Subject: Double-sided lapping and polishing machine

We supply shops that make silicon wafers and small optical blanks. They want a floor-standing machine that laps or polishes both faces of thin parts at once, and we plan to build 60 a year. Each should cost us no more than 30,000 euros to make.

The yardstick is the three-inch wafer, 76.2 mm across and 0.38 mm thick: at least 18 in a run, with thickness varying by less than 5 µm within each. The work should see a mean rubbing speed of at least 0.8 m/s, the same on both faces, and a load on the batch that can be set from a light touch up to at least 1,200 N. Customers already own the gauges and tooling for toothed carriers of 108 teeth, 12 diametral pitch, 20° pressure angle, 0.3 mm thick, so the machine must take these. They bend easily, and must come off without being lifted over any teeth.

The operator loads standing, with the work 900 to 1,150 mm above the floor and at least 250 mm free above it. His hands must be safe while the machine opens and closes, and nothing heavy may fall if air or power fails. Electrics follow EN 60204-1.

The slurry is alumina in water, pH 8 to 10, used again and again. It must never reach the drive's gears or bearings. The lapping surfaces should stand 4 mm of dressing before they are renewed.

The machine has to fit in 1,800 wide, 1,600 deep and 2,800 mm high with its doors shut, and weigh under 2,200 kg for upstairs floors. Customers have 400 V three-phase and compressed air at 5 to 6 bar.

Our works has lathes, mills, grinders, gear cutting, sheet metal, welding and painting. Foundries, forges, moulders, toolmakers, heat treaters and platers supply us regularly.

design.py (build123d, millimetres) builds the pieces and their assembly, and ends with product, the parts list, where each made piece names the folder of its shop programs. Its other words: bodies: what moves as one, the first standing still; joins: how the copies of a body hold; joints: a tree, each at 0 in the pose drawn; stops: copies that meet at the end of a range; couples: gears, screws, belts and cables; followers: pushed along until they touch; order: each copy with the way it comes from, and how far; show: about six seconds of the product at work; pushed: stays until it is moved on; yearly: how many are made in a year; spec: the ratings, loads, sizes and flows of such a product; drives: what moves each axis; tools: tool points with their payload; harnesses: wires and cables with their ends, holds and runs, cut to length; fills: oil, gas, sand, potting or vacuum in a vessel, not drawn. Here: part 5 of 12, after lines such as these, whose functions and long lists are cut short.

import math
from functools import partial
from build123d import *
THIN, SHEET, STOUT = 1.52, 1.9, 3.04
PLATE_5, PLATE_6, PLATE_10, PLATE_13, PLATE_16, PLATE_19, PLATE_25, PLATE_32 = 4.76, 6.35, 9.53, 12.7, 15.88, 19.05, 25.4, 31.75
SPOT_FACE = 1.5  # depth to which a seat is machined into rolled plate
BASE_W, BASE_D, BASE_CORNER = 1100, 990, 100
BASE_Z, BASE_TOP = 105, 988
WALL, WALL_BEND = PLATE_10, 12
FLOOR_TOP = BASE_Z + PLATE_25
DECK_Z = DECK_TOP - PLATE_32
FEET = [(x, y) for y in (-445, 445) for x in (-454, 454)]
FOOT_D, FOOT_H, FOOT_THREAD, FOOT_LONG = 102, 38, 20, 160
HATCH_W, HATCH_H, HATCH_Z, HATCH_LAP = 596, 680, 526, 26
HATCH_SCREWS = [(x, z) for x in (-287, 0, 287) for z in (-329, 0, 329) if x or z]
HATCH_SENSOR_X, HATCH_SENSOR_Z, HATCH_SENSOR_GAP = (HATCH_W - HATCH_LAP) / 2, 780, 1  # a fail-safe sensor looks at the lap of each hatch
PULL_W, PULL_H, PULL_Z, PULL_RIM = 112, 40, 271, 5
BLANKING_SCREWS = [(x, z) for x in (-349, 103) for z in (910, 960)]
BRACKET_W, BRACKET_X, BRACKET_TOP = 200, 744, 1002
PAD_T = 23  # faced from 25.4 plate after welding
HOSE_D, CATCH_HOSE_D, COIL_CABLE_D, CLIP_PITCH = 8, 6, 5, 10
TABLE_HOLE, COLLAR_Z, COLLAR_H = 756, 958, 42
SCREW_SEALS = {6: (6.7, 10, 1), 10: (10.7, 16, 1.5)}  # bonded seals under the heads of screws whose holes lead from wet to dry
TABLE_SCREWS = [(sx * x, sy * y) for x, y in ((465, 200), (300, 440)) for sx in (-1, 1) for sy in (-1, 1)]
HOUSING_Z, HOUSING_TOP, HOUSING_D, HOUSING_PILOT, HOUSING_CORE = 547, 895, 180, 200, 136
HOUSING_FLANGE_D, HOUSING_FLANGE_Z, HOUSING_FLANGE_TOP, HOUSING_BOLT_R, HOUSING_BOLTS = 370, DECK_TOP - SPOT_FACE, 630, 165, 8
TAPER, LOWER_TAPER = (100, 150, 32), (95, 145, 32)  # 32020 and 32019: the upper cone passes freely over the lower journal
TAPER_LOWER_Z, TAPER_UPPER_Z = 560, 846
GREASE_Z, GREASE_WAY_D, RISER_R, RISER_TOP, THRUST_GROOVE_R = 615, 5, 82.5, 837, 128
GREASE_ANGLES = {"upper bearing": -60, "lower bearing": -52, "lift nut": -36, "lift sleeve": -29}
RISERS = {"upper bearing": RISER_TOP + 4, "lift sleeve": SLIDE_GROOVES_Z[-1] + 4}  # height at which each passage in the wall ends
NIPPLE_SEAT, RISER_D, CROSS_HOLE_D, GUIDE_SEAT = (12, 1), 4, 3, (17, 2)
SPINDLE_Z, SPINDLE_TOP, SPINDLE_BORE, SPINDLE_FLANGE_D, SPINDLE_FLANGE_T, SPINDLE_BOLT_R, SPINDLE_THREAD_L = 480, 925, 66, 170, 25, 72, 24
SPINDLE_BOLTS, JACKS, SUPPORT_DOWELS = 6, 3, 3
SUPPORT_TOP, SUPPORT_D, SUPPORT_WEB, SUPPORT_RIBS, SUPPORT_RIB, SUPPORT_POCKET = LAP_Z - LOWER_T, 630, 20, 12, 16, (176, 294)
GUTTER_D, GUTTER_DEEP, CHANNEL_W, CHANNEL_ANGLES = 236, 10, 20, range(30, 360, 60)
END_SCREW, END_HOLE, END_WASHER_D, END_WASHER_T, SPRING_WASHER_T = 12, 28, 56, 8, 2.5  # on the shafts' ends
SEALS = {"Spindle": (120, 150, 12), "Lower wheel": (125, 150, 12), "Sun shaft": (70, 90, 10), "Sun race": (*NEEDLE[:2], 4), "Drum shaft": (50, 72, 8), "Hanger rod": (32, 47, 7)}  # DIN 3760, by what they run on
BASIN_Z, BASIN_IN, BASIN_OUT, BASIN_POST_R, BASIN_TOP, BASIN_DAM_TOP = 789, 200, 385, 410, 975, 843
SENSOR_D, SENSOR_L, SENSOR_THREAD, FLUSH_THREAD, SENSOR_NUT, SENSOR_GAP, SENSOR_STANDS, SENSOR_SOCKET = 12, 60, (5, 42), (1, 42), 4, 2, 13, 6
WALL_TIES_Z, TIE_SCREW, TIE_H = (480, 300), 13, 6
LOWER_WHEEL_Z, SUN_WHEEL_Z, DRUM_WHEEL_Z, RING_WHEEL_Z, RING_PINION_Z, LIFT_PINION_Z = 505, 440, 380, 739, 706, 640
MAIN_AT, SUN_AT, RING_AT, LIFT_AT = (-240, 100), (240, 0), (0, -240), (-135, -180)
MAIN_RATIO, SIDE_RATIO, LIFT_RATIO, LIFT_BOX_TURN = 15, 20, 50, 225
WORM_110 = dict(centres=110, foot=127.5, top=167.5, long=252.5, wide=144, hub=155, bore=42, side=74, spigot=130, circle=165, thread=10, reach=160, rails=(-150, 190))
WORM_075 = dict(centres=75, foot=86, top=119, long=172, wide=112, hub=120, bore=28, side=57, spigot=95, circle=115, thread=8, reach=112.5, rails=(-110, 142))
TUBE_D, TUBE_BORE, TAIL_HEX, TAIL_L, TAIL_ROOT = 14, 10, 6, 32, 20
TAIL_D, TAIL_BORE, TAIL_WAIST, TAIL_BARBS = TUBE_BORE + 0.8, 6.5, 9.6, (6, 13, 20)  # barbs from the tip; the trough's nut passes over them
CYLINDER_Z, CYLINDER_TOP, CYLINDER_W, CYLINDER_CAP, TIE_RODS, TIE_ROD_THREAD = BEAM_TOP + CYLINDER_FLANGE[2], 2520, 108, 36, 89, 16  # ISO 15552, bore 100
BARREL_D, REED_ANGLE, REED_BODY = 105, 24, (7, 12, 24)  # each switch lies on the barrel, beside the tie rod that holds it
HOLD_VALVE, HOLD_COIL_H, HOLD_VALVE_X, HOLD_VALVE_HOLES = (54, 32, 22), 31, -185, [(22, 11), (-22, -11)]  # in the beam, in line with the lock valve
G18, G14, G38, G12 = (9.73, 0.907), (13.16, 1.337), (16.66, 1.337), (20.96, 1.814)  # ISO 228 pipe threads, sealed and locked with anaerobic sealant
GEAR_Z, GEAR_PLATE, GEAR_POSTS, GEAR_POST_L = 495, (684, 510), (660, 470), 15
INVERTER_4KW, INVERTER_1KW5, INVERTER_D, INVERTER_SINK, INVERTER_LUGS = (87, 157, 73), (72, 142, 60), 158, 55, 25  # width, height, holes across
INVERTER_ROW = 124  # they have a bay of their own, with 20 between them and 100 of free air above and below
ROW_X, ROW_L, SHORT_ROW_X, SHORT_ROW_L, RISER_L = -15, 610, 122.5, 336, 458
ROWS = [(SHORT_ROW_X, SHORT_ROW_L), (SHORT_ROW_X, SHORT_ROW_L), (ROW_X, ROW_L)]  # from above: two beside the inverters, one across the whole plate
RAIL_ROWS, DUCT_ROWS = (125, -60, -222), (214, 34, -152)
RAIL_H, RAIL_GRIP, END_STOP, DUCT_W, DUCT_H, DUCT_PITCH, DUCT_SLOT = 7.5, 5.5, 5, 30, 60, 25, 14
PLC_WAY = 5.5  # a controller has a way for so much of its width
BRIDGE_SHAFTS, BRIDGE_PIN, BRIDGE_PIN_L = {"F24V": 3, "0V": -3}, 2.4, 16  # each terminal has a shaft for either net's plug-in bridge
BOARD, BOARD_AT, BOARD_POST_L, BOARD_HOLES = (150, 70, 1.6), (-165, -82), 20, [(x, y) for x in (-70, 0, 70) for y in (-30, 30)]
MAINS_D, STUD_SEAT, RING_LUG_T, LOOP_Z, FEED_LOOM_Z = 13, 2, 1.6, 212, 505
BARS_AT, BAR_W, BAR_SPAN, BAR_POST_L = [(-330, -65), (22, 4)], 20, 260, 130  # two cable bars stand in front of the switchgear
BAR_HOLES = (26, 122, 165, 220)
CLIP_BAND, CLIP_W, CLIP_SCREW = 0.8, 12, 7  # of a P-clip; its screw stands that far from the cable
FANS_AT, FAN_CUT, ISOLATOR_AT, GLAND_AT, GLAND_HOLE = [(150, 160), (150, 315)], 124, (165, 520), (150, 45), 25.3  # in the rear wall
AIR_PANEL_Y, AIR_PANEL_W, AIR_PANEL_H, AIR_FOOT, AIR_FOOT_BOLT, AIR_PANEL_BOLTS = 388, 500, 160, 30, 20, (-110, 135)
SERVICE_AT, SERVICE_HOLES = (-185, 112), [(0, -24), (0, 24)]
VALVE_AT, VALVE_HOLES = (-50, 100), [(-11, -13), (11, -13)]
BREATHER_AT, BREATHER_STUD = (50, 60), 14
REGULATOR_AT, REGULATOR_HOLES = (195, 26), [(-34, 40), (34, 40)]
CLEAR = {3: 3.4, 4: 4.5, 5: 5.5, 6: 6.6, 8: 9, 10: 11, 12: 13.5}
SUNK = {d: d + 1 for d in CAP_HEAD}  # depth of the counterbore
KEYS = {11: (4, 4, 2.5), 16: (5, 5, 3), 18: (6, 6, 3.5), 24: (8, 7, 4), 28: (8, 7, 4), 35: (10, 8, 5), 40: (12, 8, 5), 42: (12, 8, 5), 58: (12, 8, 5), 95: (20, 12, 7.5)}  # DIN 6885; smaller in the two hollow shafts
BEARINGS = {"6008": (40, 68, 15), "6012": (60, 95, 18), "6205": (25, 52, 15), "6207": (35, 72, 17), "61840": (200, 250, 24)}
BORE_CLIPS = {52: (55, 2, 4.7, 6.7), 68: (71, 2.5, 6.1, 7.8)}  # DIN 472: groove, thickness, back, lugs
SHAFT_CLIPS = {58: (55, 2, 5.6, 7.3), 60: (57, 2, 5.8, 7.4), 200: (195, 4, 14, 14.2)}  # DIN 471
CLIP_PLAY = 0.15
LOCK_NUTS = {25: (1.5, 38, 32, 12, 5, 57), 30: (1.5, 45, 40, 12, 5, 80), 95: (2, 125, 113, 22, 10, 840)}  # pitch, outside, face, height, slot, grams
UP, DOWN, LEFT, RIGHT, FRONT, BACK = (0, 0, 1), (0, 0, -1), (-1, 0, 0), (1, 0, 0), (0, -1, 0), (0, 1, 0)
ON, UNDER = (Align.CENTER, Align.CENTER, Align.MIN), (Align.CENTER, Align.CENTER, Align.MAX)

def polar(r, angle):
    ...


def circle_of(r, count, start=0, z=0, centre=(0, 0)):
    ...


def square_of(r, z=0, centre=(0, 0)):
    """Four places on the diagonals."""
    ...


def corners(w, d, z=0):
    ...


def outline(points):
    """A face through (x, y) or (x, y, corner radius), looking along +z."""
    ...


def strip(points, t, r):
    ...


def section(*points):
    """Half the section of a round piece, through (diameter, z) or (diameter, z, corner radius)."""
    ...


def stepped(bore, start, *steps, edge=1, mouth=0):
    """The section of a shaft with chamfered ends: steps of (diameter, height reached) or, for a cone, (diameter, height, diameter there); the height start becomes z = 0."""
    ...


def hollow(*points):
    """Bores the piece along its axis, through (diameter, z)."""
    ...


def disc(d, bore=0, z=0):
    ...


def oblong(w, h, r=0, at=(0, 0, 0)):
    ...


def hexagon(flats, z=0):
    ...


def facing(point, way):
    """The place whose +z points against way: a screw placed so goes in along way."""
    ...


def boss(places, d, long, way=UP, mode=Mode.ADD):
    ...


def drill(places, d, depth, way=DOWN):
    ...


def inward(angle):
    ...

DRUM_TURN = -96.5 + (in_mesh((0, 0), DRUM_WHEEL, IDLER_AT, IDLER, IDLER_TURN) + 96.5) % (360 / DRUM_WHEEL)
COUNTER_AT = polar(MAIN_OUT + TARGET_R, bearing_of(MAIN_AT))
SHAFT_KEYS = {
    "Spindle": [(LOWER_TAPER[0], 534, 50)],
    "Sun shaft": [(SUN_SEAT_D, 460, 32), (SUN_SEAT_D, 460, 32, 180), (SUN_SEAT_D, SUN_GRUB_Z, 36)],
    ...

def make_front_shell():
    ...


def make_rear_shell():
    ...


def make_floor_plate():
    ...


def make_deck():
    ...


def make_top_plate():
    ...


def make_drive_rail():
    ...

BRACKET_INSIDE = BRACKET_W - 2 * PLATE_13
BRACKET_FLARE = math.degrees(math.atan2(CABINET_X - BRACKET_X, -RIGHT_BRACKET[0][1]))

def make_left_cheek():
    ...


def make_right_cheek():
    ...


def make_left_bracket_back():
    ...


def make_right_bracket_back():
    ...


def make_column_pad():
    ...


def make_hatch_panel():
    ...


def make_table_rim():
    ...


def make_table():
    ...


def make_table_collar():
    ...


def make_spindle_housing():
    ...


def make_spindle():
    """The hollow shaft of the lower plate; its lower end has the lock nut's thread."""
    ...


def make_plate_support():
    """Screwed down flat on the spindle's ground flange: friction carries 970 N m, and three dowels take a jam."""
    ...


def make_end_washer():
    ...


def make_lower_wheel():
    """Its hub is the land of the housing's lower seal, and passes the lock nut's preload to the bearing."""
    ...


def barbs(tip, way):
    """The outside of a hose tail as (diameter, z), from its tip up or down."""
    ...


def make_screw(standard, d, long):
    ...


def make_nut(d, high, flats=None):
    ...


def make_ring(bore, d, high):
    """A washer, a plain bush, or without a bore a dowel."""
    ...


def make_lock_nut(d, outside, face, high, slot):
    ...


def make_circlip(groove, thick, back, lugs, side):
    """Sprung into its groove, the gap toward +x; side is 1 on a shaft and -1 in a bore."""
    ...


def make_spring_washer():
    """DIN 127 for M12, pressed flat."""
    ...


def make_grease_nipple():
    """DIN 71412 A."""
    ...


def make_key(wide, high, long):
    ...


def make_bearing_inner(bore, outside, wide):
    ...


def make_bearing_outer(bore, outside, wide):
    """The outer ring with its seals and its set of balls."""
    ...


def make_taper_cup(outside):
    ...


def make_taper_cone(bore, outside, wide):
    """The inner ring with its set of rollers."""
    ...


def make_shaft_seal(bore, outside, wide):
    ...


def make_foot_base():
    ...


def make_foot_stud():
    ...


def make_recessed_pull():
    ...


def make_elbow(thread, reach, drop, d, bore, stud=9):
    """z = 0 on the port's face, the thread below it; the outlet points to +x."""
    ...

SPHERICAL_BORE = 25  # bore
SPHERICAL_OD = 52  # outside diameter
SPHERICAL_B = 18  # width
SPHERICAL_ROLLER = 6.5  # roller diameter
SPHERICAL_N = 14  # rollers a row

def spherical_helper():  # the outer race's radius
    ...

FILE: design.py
def make_spherical_inner_ring():
    mean, race = (SPHERICAL_BORE + SPHERICAL_OD) / 4, min(spherical_helper(), SPHERICAL_OD / 2 - 0.06 * (SPHERICAL_OD - SPHERICAL_BORE) - 0.1)
    with BuildPart() as ring:
        with Locations((0, 0, 0.27 * SPHERICAL_B), (0, 0, 0.73 * SPHERICAL_B)):
            with PolarLocations(mean, SPHERICAL_N):
                Cylinder(SPHERICAL_ROLLER / 2, 0.36 * SPHERICAL_B)
        with Locations((0, 0, SPHERICAL_B / 2)):
            Cylinder(mean + 0.15 * SPHERICAL_ROLLER, 0.14 * SPHERICAL_B)  # guide ring and cage
            Sphere(race, mode=Mode.INTERSECT)
        Cylinder(mean - 0.4 * SPHERICAL_ROLLER, SPHERICAL_B, align=ON)
        Cylinder(SPHERICAL_BORE / 2, 3 * SPHERICAL_B, mode=Mode.SUBTRACT)
    return ring.part


# Push button
PUSH_BEZEL = 29.5  # bezel diameter
PUSH_BEZEL_H = 11  # bezel height
PUSH_THREAD = 22  # barrel thread, major diameter
PUSH_BUTTON = 22.5  # button diameter
PUSH_RAISE = 0  # button's top above the bezel
PUSH_TRAVEL = 4  # button travel
PUSH_PANEL = 2  # panel thickness for which the nut is drawn
PUSH_BLOCKS = [-10, 10]  # x of each contact block's middle: the one that closes, the one that opens
PUSH_BLOCK_L = 40  # contact block length, along y
PUSH_DEPTH = 52  # depth behind the panel's front


def make_push_barrel():
    with BuildPart() as barrel:
        with Locations((0, 0, PUSH_BEZEL_H / 2)):
            Cylinder(PUSH_BEZEL / 2, PUSH_BEZEL_H)
        chamfer(barrel.edges().sort_by(Axis.Z)[-1], 2.2)
        with Locations((0, 0, -9)):
            Cylinder(PUSH_THREAD / 2, 18)
        with Locations((0, 0, 1)):
            Cylinder(PUSH_BUTTON / 2 + 0.15, 20, align=ON, mode=Mode.SUBTRACT)
        with Locations((0, PUSH_THREAD / 2, -0.8)):
            Box(3, 2.4, 1.6)  # key for the notch in the panel
    return barrel.part


def make_push_button():
    with BuildPart() as button:
        with Locations((0, 0, 1.2 + PUSH_TRAVEL)):
            Cylinder(PUSH_BUTTON / 2, PUSH_BEZEL_H + PUSH_RAISE - 1.2 - PUSH_TRAVEL, align=ON)
        fillet(button.edges().sort_by(Axis.Z)[-1], 0.8)
    return button.part


def make_push_nut():
    with BuildPart() as nut:
        with BuildSketch(Plane.XY.offset(-PUSH_PANEL)):
            Circle(14)
            with PolarLocations(14, 12):
                Circle(1, mode=Mode.SUBTRACT)  # grips for the ring spanner
            Circle(PUSH_THREAD / 2 + 0.05, mode=Mode.SUBTRACT)
        extrude(amount=-5)
    return nut.part


def make_push_blocks():
    with BuildPart() as blocks:
        with BuildSketch(Plane.XY.offset(-14)):
            RectangleRounded(30, PUSH_BLOCK_L, 2)  # collar that clips on the barrel
        extrude(amount=-10)
        with Locations((0, 0, -14)):
            Cylinder(PUSH_THREAD / 2 + 0.05, 8, mode=Mode.SUBTRACT)
        with Locations(*[(x, 0, -12 - PUSH_DEPTH / 2) for x in PUSH_BLOCKS]):
            Box(9.6, PUSH_BLOCK_L - 2, PUSH_DEPTH - 24)
        with Locations(*[(x, s * (PUSH_BLOCK_L / 2 - 6), -PUSH_DEPTH) for x in PUSH_BLOCKS for s in (-1, 1)]):
            Cylinder(3.3, 8, mode=Mode.SUBTRACT)  # terminal screws
        with Locations(*[(x, s * (PUSH_BLOCK_L / 2 - 6), -PUSH_DEPTH + 3) for x in PUSH_BLOCKS for s in (-1, 1)]):
            Cylinder(2.8, 2.4)
            Box(6, 0.8, 1.2, align=UNDER, mode=Mode.SUBTRACT)
    return blocks.part


# Selector switch
SELECTOR_REACH = 14  # handle's length from the axis to its pointer end
SELECTOR_BEZEL = 30  # bezel diameter
SELECTOR_RIM = 9  # bezel height above the panel
SELECTOR_FACE = 23  # diameter of the turning part in the bezel
SELECTOR_TALL = 25  # highest point above the panel
SELECTOR_DRAWN = 45  # pointer as drawn, left of upright
SELECTOR_PANEL = 2  # panel thickness that the nut is drawn for
SELECTOR_BLOCKS = 1  # contact blocks: one in the middle, or two left and right of it
SELECTOR_DEPTH = 45  # depth behind the panel's front, without wires


def make_selector_head():
    with BuildPart() as head:
        with Locations((0, 0, SELECTOR_RIM / 2)):
            Cylinder(SELECTOR_BEZEL / 2, SELECTOR_RIM)
        chamfer(head.edges().group_by(Axis.Z)[-1], 1.5)
        with Locations((0, 0, -8)):
            Cylinder(11, 16)  # M22 barrel through the panel
        with Locations((0, 11.5, -0.4 * SELECTOR_PANEL)):
            Box(3, 2.4, 0.8 * SELECTOR_PANEL)  # lug that sits in the hole's notch
        with Locations((0, 0, SELECTOR_RIM / 2 + 1)):
            Cylinder(SELECTOR_FACE / 2 + 0.15, SELECTOR_RIM - 2, mode=Mode.SUBTRACT)  # pocket for the turning part
        with Locations((0, 0, -9)):
            Cylinder(8, 14, mode=Mode.SUBTRACT)
    return head.part


def make_selector_nut():
    with BuildPart() as nut:
        with Locations((0, 0, -SELECTOR_PANEL - 2.5)):
            Cylinder(14.3, 5)
            Cylinder(11, 5, mode=Mode.SUBTRACT)
            with PolarLocations(14.6, 12):
                Cylinder(1.2, 5, mode=Mode.SUBTRACT)  # grips for the ring spanner
    return nut.part


def make_selector_handle():
    with BuildPart() as handle:
        with Locations((0, 0, SELECTOR_RIM / 2 + 1.25)):
            Cylinder(SELECTOR_FACE / 2, SELECTOR_RIM - 1.5)
        with BuildSketch(Plane.XY.offset(SELECTOR_RIM + 0.3)):
            with Locations((0, (SELECTOR_REACH - 13) / 2)):
                RectangleRounded(8, SELECTOR_REACH + 13, 3.5)
        extrude(amount=SELECTOR_TALL - SELECTOR_RIM - 0.3, taper=3)
        fillet(handle.edges().group_by(Axis.Z)[-1], 0.8)
        with Locations((0, SELECTOR_REACH / 2 + 1, SELECTOR_TALL)):
            Box(1.6, SELECTOR_REACH - 5, 1, mode=Mode.SUBTRACT)  # white pointer line
    return handle.part.rotate(Axis.Z, SELECTOR_DRAWN)


def make_selector_contacts():
    deep = SELECTOR_DEPTH - 20
    with BuildPart() as block:
        with Locations((0, 0, -16)):
            Box(30, 34, 8)  # carrier, clamped on the barrel
        with Locations((0, 0, -14)):
            Cylinder(11.05, 4, mode=Mode.SUBTRACT)
        with Locations((0, 0, -20 - deep / 2)):
            with GridLocations(20, 1, SELECTOR_BLOCKS, 1):  # three places, 10 apart; of two blocks the middle stays free
                Box(9.8, 40, deep)
        with Locations((0, 0, -SELECTOR_DEPTH)):
            with GridLocations(20, 30, SELECTOR_BLOCKS, 2):
                Cylinder(3.3, 8, mode=Mode.SUBTRACT)
        with Locations((0, 0, -SELECTOR_DEPTH + 3)):
            with GridLocations(20, 30, SELECTOR_BLOCKS, 2):
                Cylinder(2.9, 2)  # terminal screws
                with Locations((0, 0, -1)):
                    Box(5, 0.8, 1.2, mode=Mode.SUBTRACT)
        with Locations((0, 0, -SELECTOR_DEPTH + 8)):
            with GridLocations(20, 40, SELECTOR_BLOCKS, 2):
                Box(5, 8, 4, mode=Mode.SUBTRACT)  # wire entries
    return block.part


# Emergency stop
ESTOP_D = 22  # threaded body in the hole
ESTOP_COLLAR = 29.5  # collar diameter
ESTOP_COLLAR_H = 11  # collar height
ESTOP_HEAD = 40  # mushroom head diameter
ESTOP_HEAD_H = 19  # head height
ESTOP_RISE = 39  # head's top above the panel
ESTOP_TRAVEL = 5  # travel to the latch
ESTOP_PANEL = 2  # panel thickness that it is drawn for
ESTOP_MAX_PANEL = 5  # thickest panel
ESTOP_NUT = 29  # fixing ring diameter
ESTOP_NUT_H = 6  # fixing ring height
ESTOP_DEEP = 47  # depth behind the panel's front
ESTOP_BLOCK_W = 10  # width of one contact block
ESTOP_BLOCK_L = 38  # length of the contact blocks
ESTOP_BLOCKS = 2  # contact blocks side by side
ESTOP_SCREW = 5.5  # head of a terminal screw, turned from behind


def make_estop_body():
    with BuildPart() as body:
        Cylinder(ESTOP_COLLAR / 2, ESTOP_COLLAR_H, align=ON)
        fillet(body.edges().group_by(Axis.Z)[-1], 1.2)
        Cylinder(ESTOP_D / 2, ESTOP_MAX_PANEL + ESTOP_NUT_H + 2, rotation=(180, 0, 0), align=ON)
        with Locations((0, 0, ESTOP_COLLAR_H)):
            Cylinder(0.41 * ESTOP_D + 0.15, 2 * ESTOP_TRAVEL + 2, mode=Mode.SUBTRACT)  # the head's stem slides here
    return body.part


def make_estop_head():
    with BuildPart() as head:
        with Locations((0, 0, ESTOP_RISE - ESTOP_HEAD_H / 2)):
            Cylinder(ESTOP_HEAD / 2, ESTOP_HEAD_H)
        fillet(head.edges().group_by(Axis.Z)[-1], 0.5 * ESTOP_HEAD_H)
        fillet(head.edges().group_by(Axis.Z)[0], 1.5)
        with Locations((0, 0, ESTOP_COLLAR_H - 0.8)):
            Cylinder(0.41 * ESTOP_D, ESTOP_RISE - ESTOP_COLLAR_H - 2, align=ON)
    return head.part


def make_estop_nut():
    with BuildPart() as nut:
        with Locations((0, 0, -ESTOP_PANEL - ESTOP_NUT_H / 2)):
            Cylinder(ESTOP_NUT / 2, ESTOP_NUT_H)
            with PolarLocations(ESTOP_NUT / 2, 12):
                Cylinder(0.05 * ESTOP_NUT, ESTOP_NUT_H, mode=Mode.SUBTRACT)
            Cylinder(ESTOP_D / 2, ESTOP_NUT_H, mode=Mode.SUBTRACT)
    return nut.part


def make_estop_contacts():
    top = -ESTOP_MAX_PANEL - ESTOP_NUT_H - 2
    with BuildPart() as contacts:
        with Locations((0, 0, top - 3)):
            Box(ESTOP_COLLAR, ESTOP_COLLAR, 6)  # coupling on the body's end
        fillet(contacts.edges().filter_by(Axis.Z), 2)
        with Locations((0, 0, (top - 6 - ESTOP_DEEP) / 2)):
            with GridLocations(ESTOP_BLOCK_W, 0, ESTOP_BLOCKS, 1):
                Box(ESTOP_BLOCK_W - 0.3, ESTOP_BLOCK_L, ESTOP_DEEP + top - 6)
        with GridLocations(ESTOP_BLOCK_W, ESTOP_BLOCK_L, ESTOP_BLOCKS, 2):
            with Locations((0, 0, 8 - ESTOP_DEEP)):
                Box(4.5, 12, 4.5, mode=Mode.SUBTRACT)  # the wire goes in at the block's end
        with GridLocations(ESTOP_BLOCK_W, ESTOP_BLOCK_L - 10, ESTOP_BLOCKS, 2):
            with Locations((0, 0, -ESTOP_DEEP)):
                Cylinder(ESTOP_SCREW / 2 + 0.5, 6, mode=Mode.SUBTRACT)
            with Locations((0, 0, 2.2 - ESTOP_DEEP)):
                Cylinder(ESTOP_SCREW / 2, 2.4)  # terminal screw, sunk
            with Locations((0, 0, 1 - ESTOP_DEEP)):
                Box(ESTOP_SCREW, 1, 1.6, mode=Mode.SUBTRACT)
    return contacts.part


# ---------------------------------------------------------------- switchgear; z = 0 is the mounting face, y is up


def inverter_holes(size):
    return corners(size[2], size[1] - 12)


def make_inverter_sink(size):
    w, h, _ = size
    with BuildPart() as part:
        Box(w, h, 3, align=ON)
        Box(w, h - INVERTER_LUGS, INVERTER_SINK, align=ON)
        with Locations((0, 0, 5)), GridLocations(w / 8, 1, 7, 1):
            Box(w / 14, h, INVERTER_SINK - 9, align=ON, mode=Mode.SUBTRACT)  # air ways between the fins
        drill(inverter_holes(size), 5, 3, UP)
    return part.part


def make_inverter_housing(size):
    w, h, d = size[0], size[1] - INVERTER_LUGS, INVERTER_D
    with BuildPart() as part:
        extrude(oblong(w, h, at=(0, 0, INVERTER_SINK)), d - INVERTER_SINK - 2)
        fillet(part.edges().filter_by(Axis.Y).group_by(Axis.Z)[-1], 4)
        with Locations((0, 0, (INVERTER_SINK + d) / 2)), GridLocations(w / 8, h, 6, 2):
            Box(w / 20, 4, (d - INVERTER_SINK) / 2, mode=Mode.SUBTRACT)  # vents
        extrude(oblong(56, 0.4 * h, at=(0, 0.22 * h, d - 2)), 2)  # keypad
        extrude(oblong(42, 0.1 * h, at=(0, 0.32 * h, d)), -0.75, mode=Mode.SUBTRACT)  # display
        extrude(oblong(0.9 * w, 1, at=(0, -0.2 * h, d - 2)), -1, mode=Mode.SUBTRACT)  # terminal cover's edge
    return part.part


def make_inverter_fan(wide):
    """Draws the air up between the fins."""
    with BuildPart() as part:
        extrude(oblong(wide, wide, 3), 10)
        extrude(disc(wide - 3, wide / 2), 10, mode=Mode.SUBTRACT)
        with PolarLocations(0.35 * wide, 4, 45):
            Box(0.3 * wide, 2, 2, align=ON)  # struts
        with Locations((0, 0, 6)), PolarLocations(0.33 * wide, 7):
            Box(0.2 * wide, 8, 1, rotation=(40, 0, 0))  # blades
    return part.part


def make_controller(w, h, d):
    """z = 0 is the rail's front face."""
    ways = int(w // PLC_WAY)
    with BuildPart() as part:
        extrude(oblong(w, h, at=(0, 0, -5)), 0.7 * d)
        extrude(oblong(w, h / 2, at=(0, 0, -5)), d)
        extrude(oblong(w, 35.4), -1.3, mode=Mode.SUBTRACT)
        extrude(oblong(w, 31), -5, mode=Mode.SUBTRACT)
        with Locations((0, 0, 0.7 * d - 5)), GridLocations(5.08, 0.8 * h, ways, 2):
            Cylinder(1.8, 6, mode=Mode.SUBTRACT)  # terminal screws
        with Locations((0, 0, d / 2)), GridLocations(5.08, h, ways, 2):
            Box(3, 12, 3, mode=Mode.SUBTRACT)  # wire entries
    return part.part


def rail_foot(w):
    """Grips a top-hat rail to EN 60715, whose front face is RAIL_GRIP above z = 0."""
    extrude(oblong(w, 32), RAIL_GRIP, mode=Mode.SUBTRACT)
    extrude(oblong(w, 35.2, at=(0, 0, RAIL_GRIP)), -1.2, mode=Mode.SUBTRACT)


def make_end_stop():
    with BuildPart() as part:
        extrude(Plane.YZ * outline([(-22, 0), (22, 0), (22, 18), (12, 30), (-12, 30), (-22, 18)]), END_STOP / 2, both=True)
        rail_foot(END_STOP)
    return part.part


def make_rail_device(w, h, d, nose, shoulder, ways):
    """A breaker, contactor or supply; with one way, a terminal."""
    with BuildPart() as part:
        Box(w, h, shoulder + RAIL_GRIP, align=ON)
        Box(w, nose, d + RAIL_GRIP, align=ON)
        rail_foot(w)
        with Locations((0, 0, 0.55 * shoulder + RAIL_GRIP)), GridLocations(w / ways, h, ways, 2):
            Box(min(w / ways, 18) / 2, 16, 8, mode=Mode.SUBTRACT)  # wire entries
        if ways == 1:
            drill([(0, s * nose / 3, d + RAIL_GRIP) for s in (-1, 1)], w - 1.4, 12)  # for the screwdriver
            for y in BRIDGE_SHAFTS.values():
                extrude(oblong(BRIDGE_PIN, BRIDGE_PIN, at=(0, y, d + RAIL_GRIP)), -BRIDGE_PIN_L - 1, mode=Mode.SUBTRACT)
    return part.part


def make_bridge(pins):
    """A comb with an insulated back; its pins are broken out but for those at these places."""
    with BuildPart() as part:
        extrude(oblong(pins[-1] + 4, 4, at=(pins[-1] / 2, 0)), 4)
        with Locations(*[(x, 0) for x in pins]):
            Box(BRIDGE_PIN - 0.4, BRIDGE_PIN + 0.05, BRIDGE_PIN_L, align=UNDER)
    return part.part


def fixings(long):
    return [(x, 0) for x in (20 - long / 2, long / 2 - 20)]


def make_top_hat_rail(long):
    half = [(17.5, RAIL_H), (12.5, RAIL_H), (12.5, 1), (0, 1), (0, 0), (13.5, 0), (13.5, RAIL_H - 1), (17.5, RAIL_H - 1)]
    with BuildPart() as part:
        extrude(Plane.YZ * outline(half), long / 2, both=True)
        mirror(about=Plane.XZ)
        drill(fixings(long), 5.2, 1, UP)
    return part.part


def make_duct(long, gaps):
    w = DUCT_W / 2
    half = [(0, 0), (w, 0), (w, DUCT_H - 3), (w + 0.5, DUCT_H - 3), (w, DUCT_H), (w - 1.5, DUCT_H), (w - 1.5, 2), (0, 2)]
    with BuildPart() as part:
        extrude(Plane.YZ * outline(half), long / 2, both=True)
        mirror(about=Plane.XZ)
        with Locations((0, 0, 10)), GridLocations(DUCT_PITCH, 1, int(long // DUCT_PITCH), 1):
            Box(DUCT_SLOT, DUCT_W + 2, DUCT_H, align=ON, mode=Mode.SUBTRACT)
        for x, side, wide in gaps:  # the fingers are broken out where a bundle or another duct meets it
            extrude(oblong(wide, DUCT_W, at=(x, side * w, 10)), DUCT_H, mode=Mode.SUBTRACT)
        drill(fixings(long), CLEAR[4], 2, UP)
    return part.part


def make_duct_lid(long):
    w = DUCT_W / 2
    with BuildPart() as part:
        extrude(Plane.YZ * outline([(0, 0), (w + 0.5, 0), (w + 0.5, -3), (w, -3), (w + 0.5, -6), (w + 1.7, -6), (w + 1.7, 1.5), (0, 1.5)]), long / 2, both=True)
        mirror(about=Plane.XZ)
    return part.part


def make_filter_fan():
    with BuildPart() as part:
        Box(148.5, 148.5, 16, align=ON)
        chamfer(part.edges().group_by(Axis.Z)[-1], 6.4)
        extrude(oblong(FAN_CUT - 1, FAN_CUT - 1), -75)
        extrude(oblong(FAN_CUT + 1, 30, at=(0, 0, -SHEET)), -3)  # barbs
        extrude(disc(115, 46, -75), 61, mode=Mode.SUBTRACT)
        with Locations((0, 0, -14)), GridLocations(1, 12, 1, 8):
            Box(105, 6, 30, align=ON, mode=Mode.SUBTRACT)  # louvres
    return part.part


def make_isolator_plate():
    with BuildPart() as part:
        extrude(oblong(64, 64, 4), 8)
        boss([(0, 0)], 22, 16, DOWN)
        drill([(0, 0, 8)], 10.1, 24)
        drill([(0, 0, 5.1)], 16.1, 3.2)
    return part.part


def make_isolator_knob():
    with BuildPart() as part:
        revolve(Pos(0, 0, -15) * stepped(0, -15, (10, 2), (16, 5), (10, 8.2), (44, 14)), Axis.Z)
        extrude(oblong(12, 52, 5, (0, 0, 14)), 18)
    return part.part


def make_isolator_body():
    with BuildPart() as part:
        extrude(oblong(58, 58, 5), -62)
        drill([(0, 0)], 22, 18)
        with Locations((0, 0, -45)), GridLocations(12, 58, 4, 2):
            Box(6, 16, 6, mode=Mode.SUBTRACT)  # wire entries
    return part.part


def make_standoff(d, flats, long, stud):
    with BuildPart() as part:
        extrude(hexagon(flats), long)
        boss([(0, 0)], d, stud, DOWN)
        drill([(0, 0, long)], d, stud)
    return part.part


def make_earth_stud():
    with BuildPart() as part:
        revolve(stepped(0, 0, (13, STUD_SEAT), (6, 14), edge=0.5), Axis.Z)
    return part.part


def make_tie_base():
    """The bundle runs along x over the saddle, and the tie through the tunnel under it."""
    with BuildPart() as part:
        extrude(oblong(28, 28, 3), 2)
        extrude(oblong(12, 12), TIE_H)
        extrude(oblong(5.2, 12, at=(0, 0, 2)), 2.2, mode=Mode.SUBTRACT)
    return part.part


def make_gland():
    with BuildPart() as part:
        revolve(section((0, -9), (25, -9), (25, 12), (29, 12), (29, 30, 6), (0, 30)), Axis.Z)
        extrude(hexagon(29), 5)
        drill([(0, 0, 30)], MAINS_D, 39)
    return part.part


def make_hose_clip(d):
    """Takes two hoses that run along x."""
    with BuildPart() as part:
        extrude(oblong(28, 28, 3), 2)
        extrude(oblong(10, 22), 12.5)
        drill([(-5, y, 7) for y in (-CLIP_PITCH / 2, CLIP_PITCH / 2)], d, 10, RIGHT)
        with Locations((0, 0, 7)), GridLocations(1, CLIP_PITCH, 1, 2):
            Box(10, 1, 6, align=ON, mode=Mode.SUBTRACT)
    return part.part


def make_p_clip(d):
    """Round a cable that runs along y; its tab lies toward -x."""
    middle, tab = d / 2 + CLIP_BAND, d / 2 + CLIP_SCREW + 5
    with BuildPart() as part:
        boss([(0, -CLIP_W / 2, middle)], 2 * middle, CLIP_W, BACK)
        extrude(oblong(tab, CLIP_W, at=(-tab / 2, 0)), 2 * CLIP_BAND)
        drill([(0, -CLIP_W / 2, middle)], d, CLIP_W, BACK)
        drill([(-d / 2 - CLIP_SCREW, 0)], CLEAR[4], 2 * CLIP_BAND, UP)
    return part.part


def make_reed_switch(at):
    """About the cylinder's axis: an arm from the clip on the tie rod holds it against the barrel."""
    thick, wide, long = REED_BODY
    rod = (TIE_RODS / 2, TIE_RODS / 2, -6)
    with BuildPart() as part:
        extrude(Rot(0, 0, at) * oblong(thick, wide, 1, ((BARREL_D + thick) / 2, 0)), long / 2, both=True)
        extrude(outline([polar(BARREL_D / 2 + out, angle) for out, angle in ((5, at), (9, at), (13, 45), (9, 45))]), 6, both=True)
        boss([rod], 13.5, 12)
        drill([rod], 10, 12, UP)
        extrude(Pos(rod) * Rot(0, 0, 90 * (at > 45)) * oblong(10, 9, at=(-5, 0)), 12, mode=Mode.SUBTRACT)
    return part.part


def make_catch_switch(d):
    """Its clip closes round a barrel of that diameter, which runs along z."""
    with BuildPart() as part:
        extrude(disc(d + 3.5, z=-6), 12)
        extrude(oblong(12, 7, 1, (d / 2 + 6, 0, -12)), 24)
        drill([(0, 0, 12)], d, 24)
        extrude(oblong(d, 0.9 * d, at=(-d / 2, 0, -6)), 12, mode=Mode.SUBTRACT)
    return part.part


INVERTERS = {"Main": (INVERTER_4KW, -292), "Sun": (INVERTER_1KW5, -192), "Ring": (INVERTER_1KW5, -100)}
ROW_RAILS, ROW_DUCTS = ([(Pos(x, y), long) for (x, long), y in zip(ROWS, heights)] for heights in (RAIL_ROWS, DUCT_ROWS))
RISER_DUCT = Pos(ROW_X + ROW_L / 2 + DUCT_W / 2 + 3, 0) * Rot(0, 0, 90), RISER_L
RAIL_SCREWS, DUCT_SCREWS = ([(at * Pos(*p)).position for at, long in lengths for p in fixings(long)] for lengths in (ROW_RAILS, (*ROW_DUCTS, RISER_DUCT)))
BAR_POSTS = [(x + along, y) for x, y in BARS_AT for along in (0, BAR_SPAN)]
INVERTER_SCREWS = [(u + x, INVERTER_ROW + y) for size, u in INVERTERS.values() for x, y, _ in inverter_holes(size)]


def make_mounting_plate():
    with BuildPart() as part:
        extrude(oblong(*GEAR_PLATE, 5), PLATE_5)
        drill(corners(*GEAR_POSTS), CLEAR[8], PLATE_5, UP)
        drill([*RAIL_SCREWS, *DUCT_SCREWS, *INVERTER_SCREWS], 4, PLATE_5, UP)
        drill([(BOARD_AT[0] + x, BOARD_AT[1] + y) for x, y in BOARD_HOLES], 3, PLATE_5, UP)
        drill(BAR_POSTS, 5, PLATE_5, UP)
    return part.part


def make_cable_bar():
    """One takes the weight of the rising cables; the other earths the screens of the three from the inverters."""
    with BuildPart() as part:
        extrude(oblong(BAR_SPAN + 16, BAR_W, 4, (BAR_SPAN / 2, 0)), PLATE_5)
        drill([(0, 0), (BAR_SPAN, 0)], CLEAR[5], PLATE_5, UP)
        drill([(x, 0) for x in BAR_HOLES], 4, PLATE_5, UP)
    return part.part


def make_relay_board():
    """Five relays between the controller's outputs and the valves and lamps."""
    with BuildPart() as part:
        extrude(oblong(*BOARD[:2]), BOARD[2])
        drill(BOARD_HOLES, 3.2, BOARD[2], UP)
    return part.part


# ---------------------------------------------------------------- air set


def make_service_unit():
    """Filter-regulator and mist separator; the bracket's back on y = 0, the pipe along x."""
    with BuildPart() as part:
        extrude(oblong(94, 40, at=(0, -30)), 14, both=True)
        boss([(-27, -30), (27, -30)], 33.6, 88, DOWN)  # bowls
        boss([(-27, -30)], 28.8, 68)  # knob
        boss([(-27, -49)], 40, 24, FRONT)  # gauge
        for s in (-1, 1):
            drill([(47 * s, -30)], G14[0], 10, (-s, 0, 0))
        extrude(Plane.XZ * oblong(13.2, 61.2), 4)  # bracket
        extrude(Plane.XZ * oblong(4, 24), 30)
        drill([(0, 0, z) for _, z in SERVICE_HOLES], 5.5, 4, FRONT)
    return part.part


VALVE_PORTS = [(-11.25, 1, G14), (11.25, 1, G14), (0, -1, G14), (-19.5, -1, G18), (19.5, -1, G18)]  # outlets, supply, exhausts: place, side, thread
COIL_PLUG = (-72, 31.5, 30)  # where its cable leaves


def make_air_valve():
    """Lying on its side, the spool along x, the coil with its plug toward -x."""
    with BuildPart() as part:
        Box(115, 35, 22, align=ON)
        drill(VALVE_HOLES, 4.3, 22, UP)
        for x, side, (d, _) in VALVE_PORTS:
            drill([(x, 17.5 * side, 11)], d, 10, (0, -side, 0))
        extrude(oblong(29, 55, 2, (COIL_PLUG[0], 15, 1)), 20)
        boss([(*COIL_PLUG[:2], 21)], 16, COIL_PLUG[2] - 21)
    return part.part


def make_load_regulator():
    with BuildPart() as part:
        extrude(oblong(84, 30, 3, (0, 40)), 2)  # bracket
        extrude(oblong(50, 100, 3, (0, 36)), 52)
        boss([(0, 86, 27)], 12, 12, BACK)  # M12 socket
        drill(REGULATOR_HOLES, 5.5, 2, UP)
        drill([(-25, 0, 27)], 7, 50, RIGHT)
        for s in (-1, 1):
            drill([(25 * s, 0, 27)], G14[0], 10, (-s, 0, 0))
    return part.part


def make_push_in():
    with BuildPart() as part:
        revolve(Pos(0, 0, -9) * stepped(6.5, -9, (G14[0], 0), (14, 16), edge=0.6), Axis.Z)
        extrude(hexagon(17), 7)
        drill([(0, 0, 7)], 6.5, 7)
    return part.part


def make_throttle(thread, d, bore, stud):
    """An elbow with a needle and its lock nut on top; it meters a cylinder's air with no hose between them."""
    top = 14.5 + d / 2
    with BuildPart() as part:
        add(make_elbow(thread, 14, 16, d, bore, stud))
        extrude(hexagon(d - 5, top), 5)
        revolve(Pos(0, 0, top + 5) * stepped(0, 0, (5, 5), (d - 5, 11), edge=0.5), Axis.Z)
    return part.part


def make_hold_valve():
    """Stands on z = 0, its ports along x; the lead leaves by the coil's top."""
    long, _, high = HOLD_VALVE
    with BuildPart() as part:
        Box(*HOLD_VALVE, align=ON)
        extrude(oblong(30, 30, 5, (0, 0, high)), HOLD_COIL_H)
        drill(HOLD_VALVE_HOLES, 4.3, high, UP)
        drill([(-long / 2, 0, high / 2)], 7, long, RIGHT)
        for s in (-1, 1):
            drill([(s * long / 2, 0, high / 2)], G14[0], 10, (-s, 0, 0))
    return part.part


def make_silencer():
    with BuildPart() as part:
        revolve(section((0, -6), (G18[0], -6), (G18[0], 0), (11, 4), (8, 18), (0, 18)), Axis.Z)
        extrude(hexagon(12), 4)
        drill([(0, 0, -6)], 5, 21, UP)
    return part.part


def make_breather():
    with BuildPart() as part:
        extrude(hexagon(19), 12)
        revolve(section((0, 12), (16, 12), (12, 30), (0, 30)), Axis.Z)
        hollow((G14[0], 0), (G14[0], 11), (8, 11), (8, 27))
    return part.part


def make_distributor():
    """Screwed in on z = 0: a port for the pressure switch toward +x, push-in outlets toward -x and +y."""
    with BuildPart() as part:
        extrude(oblong(20, 20, 3), 30)
        boss([(0, 0)], G14[0], 9, DOWN)
        for way in (LEFT, BACK):
            boss([(0, 0, 19)], 14, 22, way)
        drill([(0, 0, -9)], 7.5, 33, UP)
        for way, d in ((LEFT, 6.5), (BACK, 6), (RIGHT, 4)):
            drill([(0, 0, 19)], d, 22, way)
        drill([(10, 0, 19)], G18[0], 6, LEFT)
    return part.part


def make_pressure_switch():
    with BuildPart() as part:
        revolve(section((0, -5), (G18[0], -5), (G18[0], 0), (22, 0), (22, 36, 4), (10, 44), (10, 50), (0, 50)), Axis.Z)
        extrude(hexagon(24), 12)
        drill([(0, 0, -5)], 3, 10, UP)
    return part.part


def make_tail_elbow(thread, reach, d):
    """An elbow whose outlet is a barbed tail for the slurry hose."""
    tip = TAIL_ROOT + TAIL_L
    with BuildPart() as part:
        add(make_elbow(thread, reach, TAIL_ROOT, d, 8))
        revolve(facing((0, 0, reach), LEFT) * section((0, TAIL_ROOT), (0, tip), *barbs(tip, -1)), Axis((0, 0, reach), RIGHT))
        drill([(TAIL_ROOT, 0, reach)], TAIL_BORE + 0.5, TAIL_L, RIGHT)
    return part.part


def make_air_inlet():
    """Plug of a quick coupling outside, push-in socket inside."""
    with BuildPart() as part:
        revolve(Pos(0, 0, -24) * stepped(6, -24, (G12[0], 0), (12, 14), (9, 18), (12, 21), (10, 28), edge=0.6), Axis.Z)
        extrude(hexagon(24), 7)
        drill([(0, 0, 7)], 6, 7)
    return part.part


def make_air_panel():
    """Stands on the deck behind the basin; its face is z = 0, y is up."""
    with BuildPart() as part:
        extrude(Plane.YZ * strip([(0, AIR_FOOT), (0, -PLATE_5), (AIR_PANEL_H, -PLATE_5)], PLATE_5, 5), AIR_PANEL_W / 2, both=True)
        drill([(x, 0, AIR_FOOT_BOLT) for x in AIR_PANEL_BOLTS], CLEAR[6], PLATE_5, BACK)
        drill([(CATCH_VALVE * Pos(*p)).position for p in VALVE_HOLES], 4, PLATE_5)
        drill([BREATHER_AT], CLEAR[12], PLATE_5)
        drill([(Pos(*at) * Pos(*p)).position for at, holes in ((SERVICE_AT, SERVICE_HOLES), (REGULATOR_AT, REGULATOR_HOLES)) for p in holes], 5, PLATE_5)
    return part.part


CATCH_VALVE = Pos(*VALVE_AT) * Rot(0, 0, -90)


# ================================================================ the list of pieces: what each is, where its copies stand, what they move with

PIECES, PLACES, MAKERS, USES, BODIES, JOINS = {}, {}, {}, {}, {"frame": []}, []
SHARED = {  # bought parts that serve in several places, and are listed once
    "Cover screw": ("Hatch screw", "Blanking screw", "Beam cover screw"),
    "Button screw M4x8": ("Tie mount screw", "Rail screw", "Duct screw", "P-clip screw", "Inverter screw"),
    "Button screw M5x10": ("Flag screw", "Bar screw", "Air unit screw"),
    "Button screw M8x16": ("Arm screw", "Shelf screw"),
    "Cap screw M6x16": ("Stand screw", "Lift shaft screw", "Lubricator bracket screw", "Air panel screw"),
    "Cap screw M12x30": ("Column foot screw", "Column head screw", "Cylinder flange bolt"),
    "Cap screw M12x40": ("Housing screw", "Base screw"),
    "Stainless screw M6x16": ("Bridge screw", "Pump screw", "Retainer screw"),
    "Stainless screw M8x20": ("Guide ring screw", "Outlet screw"),
    "Hexagon screw M12x30": ("End screw", "Main motor bolt"),
    "Set screw M8x8": ("Muff screw", "Feed block screw"),
    "Bonded seal M10": ("Support screw seal", "Jack cover seal"),
    "Dowel 10x30": ("Column foot dowel", "Column head dowel", "Support dowel"),
    "Set screw M6x10": ("Grease plug", "Lift pinion screw", "Swivel friction screw"),
    "Stainless screw M10x20": ("Jack cover", "Basin screw"),
    "Inductive sensor": ("Ring sensor", "Revolution sensor"),
    "Valve screw": ("Valve screw", "Hold valve screw"),
    **{f"Air set {part}": (f"Air set {part}", f"Hold valve {part}") for part in ("fitting", "elbow")},
    **{f"Side {part}": (f"Sun {part}", f"Ring {part}") for part in (
        "motor", "motor cowl", "motor shaft", "motor bolt", "gearbox", "gearbox output", "gearbox worm", "gearbox screw", "inverter", "inverter sink", "inverter fan")},
}
MILD, SHEET_STEEL, STAINLESS, C45, ALLOY, IRON = "mild steel S235", "steel DC01", "stainless steel 304", "steel C45", "alloy steel 42CrMo4", "cast iron GJL-300"
WHITE, ORANGE, GREY, BRIGHT, BLACKENED = "#e8e8ea paint", "#ea7a28 paint", "grey paint", "stainless steel", "blackened steel"


def piece(use, entry, maker, places, body):
    name = next((name for name, uses in SHARED.items() if use in uses), use)
    first = len(PLACES.setdefault(name, []))
    PIECES[name], MAKERS[name] = entry, maker
    PLACES[name] += places
    names = [f"{name}-{first + k + 1}" for k in range(len(places))]
    for k, copy in enumerate(names):
        BODIES.setdefault(body if isinstance(body, str) else body[k], []).append(copy)
    USES.setdefault(use, []).extend(names)
    return names


def made(name, maker, material, finish, places, body="frame", **more):
    return piece(name, {"folder": name.lower().replace(" ", "_"), "material": material, "finish": finish, **more}, maker, places, body)


def standard(name, what, maker, places, body="frame", **more):
    """Fasteners that slurry or rinsing water reach are of stainless steel A2."""
    return piece(name, {"bought": what, **({"finish": BRIGHT} if what.endswith(" A2") else {}), **more}, maker, places, body)


def unit(name, what, maker, material, finish, grams, places, body="frame", **more):
    return standard(name, what, maker, places, body, material=material, finish=finish, grams=grams, **more)


def screws(name, what, points, way=DOWN, body="frame", on=(Location(),), **more):
    """Screws in what turns or shakes go in with medium-strength threadlocker."""
    kind, size = what.removesuffix(" A2").split(" M")
    bodies = body if isinstance(body, str) else [b for b in body for _ in points]
    return standard(name, what, partial(make_screw, kind, *map(int, size.split("x"))), [at * facing(p, way) for at in on for p in points], bodies, **more)


def sealed_screws(name, kind, d, long, points, body="frame"):
    """Upright stainless screws, each on a bonded seal."""
    seal = SCREW_SEALS[d]
    unit(f"{name} seal", "bonded seal M{}, {} x {} x {}, stainless with nitrile lip".format(d, *seal), partial(make_ring, *seal), STAINLESS, BRIGHT, round(0.005 * (seal[1] ** 2 - seal[0] ** 2) * seal[2], 1), [Pos(p) for p in points], body)
    screws(name, f"{kind} M{d}x{long} A2", [(x, y, z + seal[2]) for x, y, z in points], body=body)


def thread(male, d, pitch, start, end):
    """start and end: points, or heights on the piece's own axis."""
    start, end = ([0, 0, p] if isinstance(p, (int, float)) else list(p) for p in (start, end))
    return {"male": male, "d": d, "pitch": pitch, "from": start, "to": end}


def each(*names):
    """The copies of these pieces; a copy's own name stands for itself."""
    return [copy for name in names for copy in USES.get(name, [name])]


def place_of(copy):
    name, _, number = copy.rpartition("-")
    return PLACES[name][int(number) - 1]


def join(how, first, *others):
    JOINS.extend([a, b, how] for a in each(first) for b in each(*others))


def level(z, at=(0, 0), turn=0):
    return Pos(*at, z) * Rot(0, 0, turn)


def copies(name):
    shape = MAKERS[name]()
    return [place * shape for place in PLACES[name]]


OVER, UPRIGHT, ABOUT = Rot(180, 0, 0), Rot(90, 0, 0), Rot(0, 0, 180)

# ---------------------------------------------------------------- base and table
MAIN_DRIVE, SUN_DRIVE, RING_DRIVE, LIFT_DRIVE = level(0, MAIN_AT, 180), level(0, SUN_AT), level(0, RING_AT, -90), level(0, LIFT_AT, LIFT_BOX_TURN)
FLOOR_DRIVES = [(MAIN_DRIVE, WORM_110), (SUN_DRIVE, WORM_075), (RING_DRIVE, WORM_075)]
RIGHT_SIDE = Pos(BASE_W / 2, 0, BRACKET_TOP)
LEFT_SIDE = ABOUT * RIGHT_SIDE
CHEEKS = [Pos(0, y) * UPRIGHT for y in (-BRACKET_INSIDE / 2, BRACKET_W / 2)]
HATCHES = [turn * Pos(0, -BASE_D / 2, HATCH_Z) * UPRIGHT for turn in (Location(), ABOUT)]

made("Floor plate", make_floor_plate, MILD, WHITE, [level(BASE_Z)], threads=[thread(False, FOOT_THREAD, 2.5, (*at, 0), (*at, PLATE_25)) for at in FEET])
for name, maker, side in (("Front shell", make_front_shell, -1), ("Rear shell", make_rear_shell, 1)):
    made(name, maker, MILD, WHITE, [level(BASE_Z)], threads=[thread(False, SENSOR_D, 1, *((HATCH_SENSOR_X, side * y, HATCH_SENSOR_Z - BASE_Z) for y in (BASE_D / 2 - WALL, BASE_D / 2)))])
made("Deck", make_deck, MILD, WHITE, [level(DECK_Z)],
     threads=[*(thread(False, 12, 1.75, (x, y, PLATE_32), (x, y, 0)) for x, y, _ in square_of(BASIN_POST_R)), thread(False, SENSOR_D, 1, (*COUNTER_AT, PLATE_32 - SPOT_FACE), (*COUNTER_AT, 0))])
made("Top plate", make_top_plate, MILD, WHITE, [level(BASE_TOP - PLATE_19)])

made("Drive rail", make_drive_rail, MILD, WHITE, [at * Pos(x, 0, FLOOR_TOP) for at, box in FLOOR_DRIVES for x in box["rails"]])
made("Left cheek", make_left_cheek, MILD, WHITE, [LEFT_SIDE * at for at in CHEEKS])
made("Right cheek", make_right_cheek, MILD, WHITE, [RIGHT_SIDE * at for at in CHEEKS])
made("Left bracket back", make_left_bracket_back, MILD, WHITE, [LEFT_SIDE * UPRIGHT])
made("Right bracket back", make_right_bracket_back, MILD, WHITE, [Pos(BRACKET_X + PAD_T * math.tan(math.radians(BRACKET_FLARE)) - 0.5, 0, BRACKET_TOP - PAD_T + 1.2) * Rot(0, -BRACKET_FLARE, 0)])
made("Column pad", make_column_pad, MILD, WHITE, [LEFT_SIDE, RIGHT_SIDE])
for wall in ("Front shell", "Rear shell"):  # MAG fillet welds
    join("weld", wall, "Floor plate", "Deck", "Top plate")
join("weld", "Front shell", "Rear shell", "Left cheek-2", "Right cheek-1")
join("weld", "Rear shell", "Left cheek-1", "Right cheek-2")
join("weld", "Drive rail", "Floor plate")
join("weld", "Left cheek", "Column pad-1", "Left bracket back")
join("weld", "Right cheek", "Column pad-2", "Right bracket back")

FOOT = "levelling foot M20 x 140, cast base 102, 2000 kg"
unit("Foot base", FOOT, make_foot_base, "cast iron", "#17599e paint", 900, [level(0, at) for at in FEET])
unit("Foot stud", FOOT, make_foot_stud, MILD, "zinc steel", 370, [level(0, at) for at in FEET], threads=[thread(True, FOOT_THREAD, 2.5, FOOT_H + 12, FOOT_LONG)])
standard("Foot nut", "ISO4032 M20", partial(make_nut, 20, 18), [level(FLOOR_TOP, at) for at in FEET])
made("Hatch panel", make_hatch_panel, SHEET_STEEL, WHITE, HATCHES)
screws("Hatch screw", "ISO7380 M6x10 A2", [(*p, THIN) for p in HATCH_SCREWS], on=HATCHES)
for pull, panel in zip(unit("Hatch pull", "snap-in recessed pull 112 x 40", make_recessed_pull, "ABS", "white plastic", 25, [at * level(THIN, (0, PULL_Z)) for at in HATCHES]), each("Hatch panel")):
    join("snap", pull, panel)
screws("Blanking screw", "ISO7380 M6x10 A2", [(x, -BASE_D / 2, z) for x, z in BLANKING_SCREWS], BACK)

made("Table", make_table, STAINLESS, BRIGHT, [level(BASE_TOP)])
made("Table rim", make_table_rim, STAINLESS, BRIGHT, [level(BASE_TOP), level(BASE_TOP) * ABOUT])
made("Table collar", make_table_collar, STAINLESS, BRIGHT, [level(COLLAR_Z)])
join("weld", "Table", "Table rim", "Table collar")  # TIG, tight
join("weld", "Table rim-1", "Table rim-2")
sealed_screws("Table screw", "ISO7380", 6, 16, [(*p, BASE_TOP + PLATE_5) for p in TABLE_SCREWS])

# ---------------------------------------------------------------- spindle
DRUM_LINE = Rot(0, 0, DRUM_TURN)


def ball_bearing(size, place, shaft_body, seat_body, **tight):
    """Both rings of a sealed ball bearing; tight names the piece that the inner or the outer ring is pressed to. Its clearance is C3, or C4 where both are pressed."""
    bore, outside, wide = BEARINGS[size]
    what = f"thin section bearing {bore} x {outside} x {wide}, radial, sealed, C3" if size.startswith("618") else f"sealed ball bearing {size}-2RS C{2 + len(tight)}"
    for ring, maker, body, share in (("inner", make_bearing_inner, shaft_body, 0.4), ("outer", make_bearing_outer, seat_body, 0.6)):
        copy = unit(f"Bearing {size} {ring}", what, partial(maker, bore, outside, wide), "bearing steel 100Cr6", "ground steel", share * BEARING_GRAMS[size], [place], body)
        if ring in tight:
            join("press", tight[ring], *copy)


def circlip(d, z, seat, body, at=(0, 0)):
    """A circlip that lies from z upward, in the bore or on the shaft of the piece seat."""
    kind, sizes, side = ("bore", BORE_CLIPS[d], -1) if d in BORE_CLIPS else ("shaft", SHAFT_CLIPS[d], 1)
    groove, thick, back, _ = sizes
    copy = unit(f"{kind.capitalize()} circlip {d}", f"{kind} circlip {d} x {thick}, groove {groove} x {thick + CLIP_PLAY}", partial(make_circlip, *sizes, side), "spring steel", "blackened spring steel",
                round(0.02 * groove * thick * back), [level(z, at)], body)
    join("snap", copy[0], seat)


def in_port(r, angle, z):
    """The place of a nipple in a grease port."""
    return Plane((*polar(r - NIPPLE_SEAT[1], angle), z), (*polar(1, angle + 90), 0), inward(angle + 180)).location


def grease_nipple(place, body="frame"):
    unit("Grease nipple", "grease nipple M8 x 1, cone head, straight", make_grease_nipple, MILD, "zinc steel", 4.4, [place], body, threads=[thread(True, 8, 1, 0, -5.5)])


def shaft_seal(shaft, grams, place, seat, body="frame", kind="type A"):
    unit(f"{shaft} seal", "rotary shaft seal {} x {} x {}, {}, nbr".format(*SEALS[shaft], kind), partial(make_shaft_seal, *SEALS[shaft]), "rubber NBR", "black rubber", grams, [place], body)
    join("press", f"{shaft} seal", seat)


def lock_nut(name, d, places, body):
    pitch, outside, face, high, slot, grams = LOCK_NUTS[d]
    unit(name, f"precision lock nut M{d} x {pitch}, {outside} x {high}, radial screws", partial(make_lock_nut, d, outside, face, high, slot), C45, BLACKENED, grams, places, body,
         threads=[thread(False, d, pitch, 0, high)])


def keys(shaft, line, body):
    """The keys of a shaft that stands on that line."""
    for d, z, long, *turn in SHAFT_KEYS[shaft]:
        wide, high, sunk = KEYS[d]
        copy = unit(f"Key {wide}x{long}", f"parallel key DIN 6885 A {wide} x {high} x {long}", partial(make_key, wide, high, long), C45, "steel", round(wide * high * long * 0.0073), [line * Rot(0, 0, sum(turn)) * Pos(d / 2 - sunk, 0, z)], body)
        join("press", copy[0], shaft)
        KEYS_OF.setdefault(shaft, []).extend(copy)


def shaft_ends(name, long, places, bodies):
    """A thick washer, a spring washer and a screw on each of these shaft ends."""
    return (made("End washer", make_end_washer, STAINLESS, BRIGHT, places, bodies),
            unit("Spring washer", "split spring washer for M12, 21.1 x 2.5", make_spring_washer, "spring steel", "blackened spring steel", 4, [at * level(END_WASHER_T) for at in places], bodies),
            screws(name, f"ISO4017 M{END_SCREW}x{long}", [(0, 0, END_WASHER_T + SPRING_WASHER_T)], body=bodies, on=places))


BEARING_GRAMS, KEYS_OF = {"6008": 190, "6012": 420, "6205": 130, "6207": 290, "61840": 2700}, {}

made("Spindle housing", make_spindle_housing, IRON, "cast iron", [level(HOUSING_Z)])
screws("Housing screw", "ISO4762 M12x40", circle_of(HOUSING_BOLT_R, HOUSING_BOLTS, 180 / HOUSING_BOLTS, HOUSING_FLANGE_TOP - SUNK[12]))
for angle in GREASE_ANGLES.values():
    grease_nipple(in_port(HOUSING_FLANGE_D / 2, angle, GREASE_Z))
screws("Grease plug", "ISO4026 M6x10", [(*polar(RISER_R, GREASE_ANGLES[fed]), HOUSING_Z) for fed in RISERS], UP)
made("Spindle", make_spindle, C45, "steel", [level(SPINDLE_Z)], "lower plate", threads=[thread(True, LOWER_TAPER[0], 2, SPINDLE_THREAD_L, 0)])
for name, number, size, place, grams in (("Taper bearing", 32020, TAPER, level(TAPER_UPPER_Z), (560, 1340)), ("Lower taper bearing", 32019, LOWER_TAPER, level(TAPER_LOWER_Z + LOWER_TAPER[2]) * OVER, (540, 1280))):
    what = "taper roller bearing {}, {} x {} x {}".format(number, *size)
    join("press", *unit(f"{name} cup", what, partial(make_taper_cup, size[1]), "bearing steel 100Cr6", "ground steel", grams[0], [place]), "Spindle housing")
    join("press", *unit(f"{name} cone", what, partial(make_taper_cone, *size), "bearing steel 100Cr6", "ground steel", grams[1], [place], "lower plate"), "Spindle")
made("Lower wheel", make_lower_wheel, ALLOY, "steel", [level(LOWER_WHEEL_Z)], "lower plate")
lock_nut("Spindle nut", LOWER_TAPER[0], [level(LOWER_WHEEL_Z) * OVER], "lower plate")
keys("Spindle", Location(), "lower plate")
made("Plate support", make_plate_support, IRON, GREY, [level(SPINDLE_TOP)], "lower plate")
sealed_screws("Support screw", "ISO4762", 10, 50, circle_of(SPINDLE_BOLT_R, SPINDLE_BOLTS, 0, SUPPORT_TOP - GUTTER_DEEP - SUNK[10]), "lower plate")
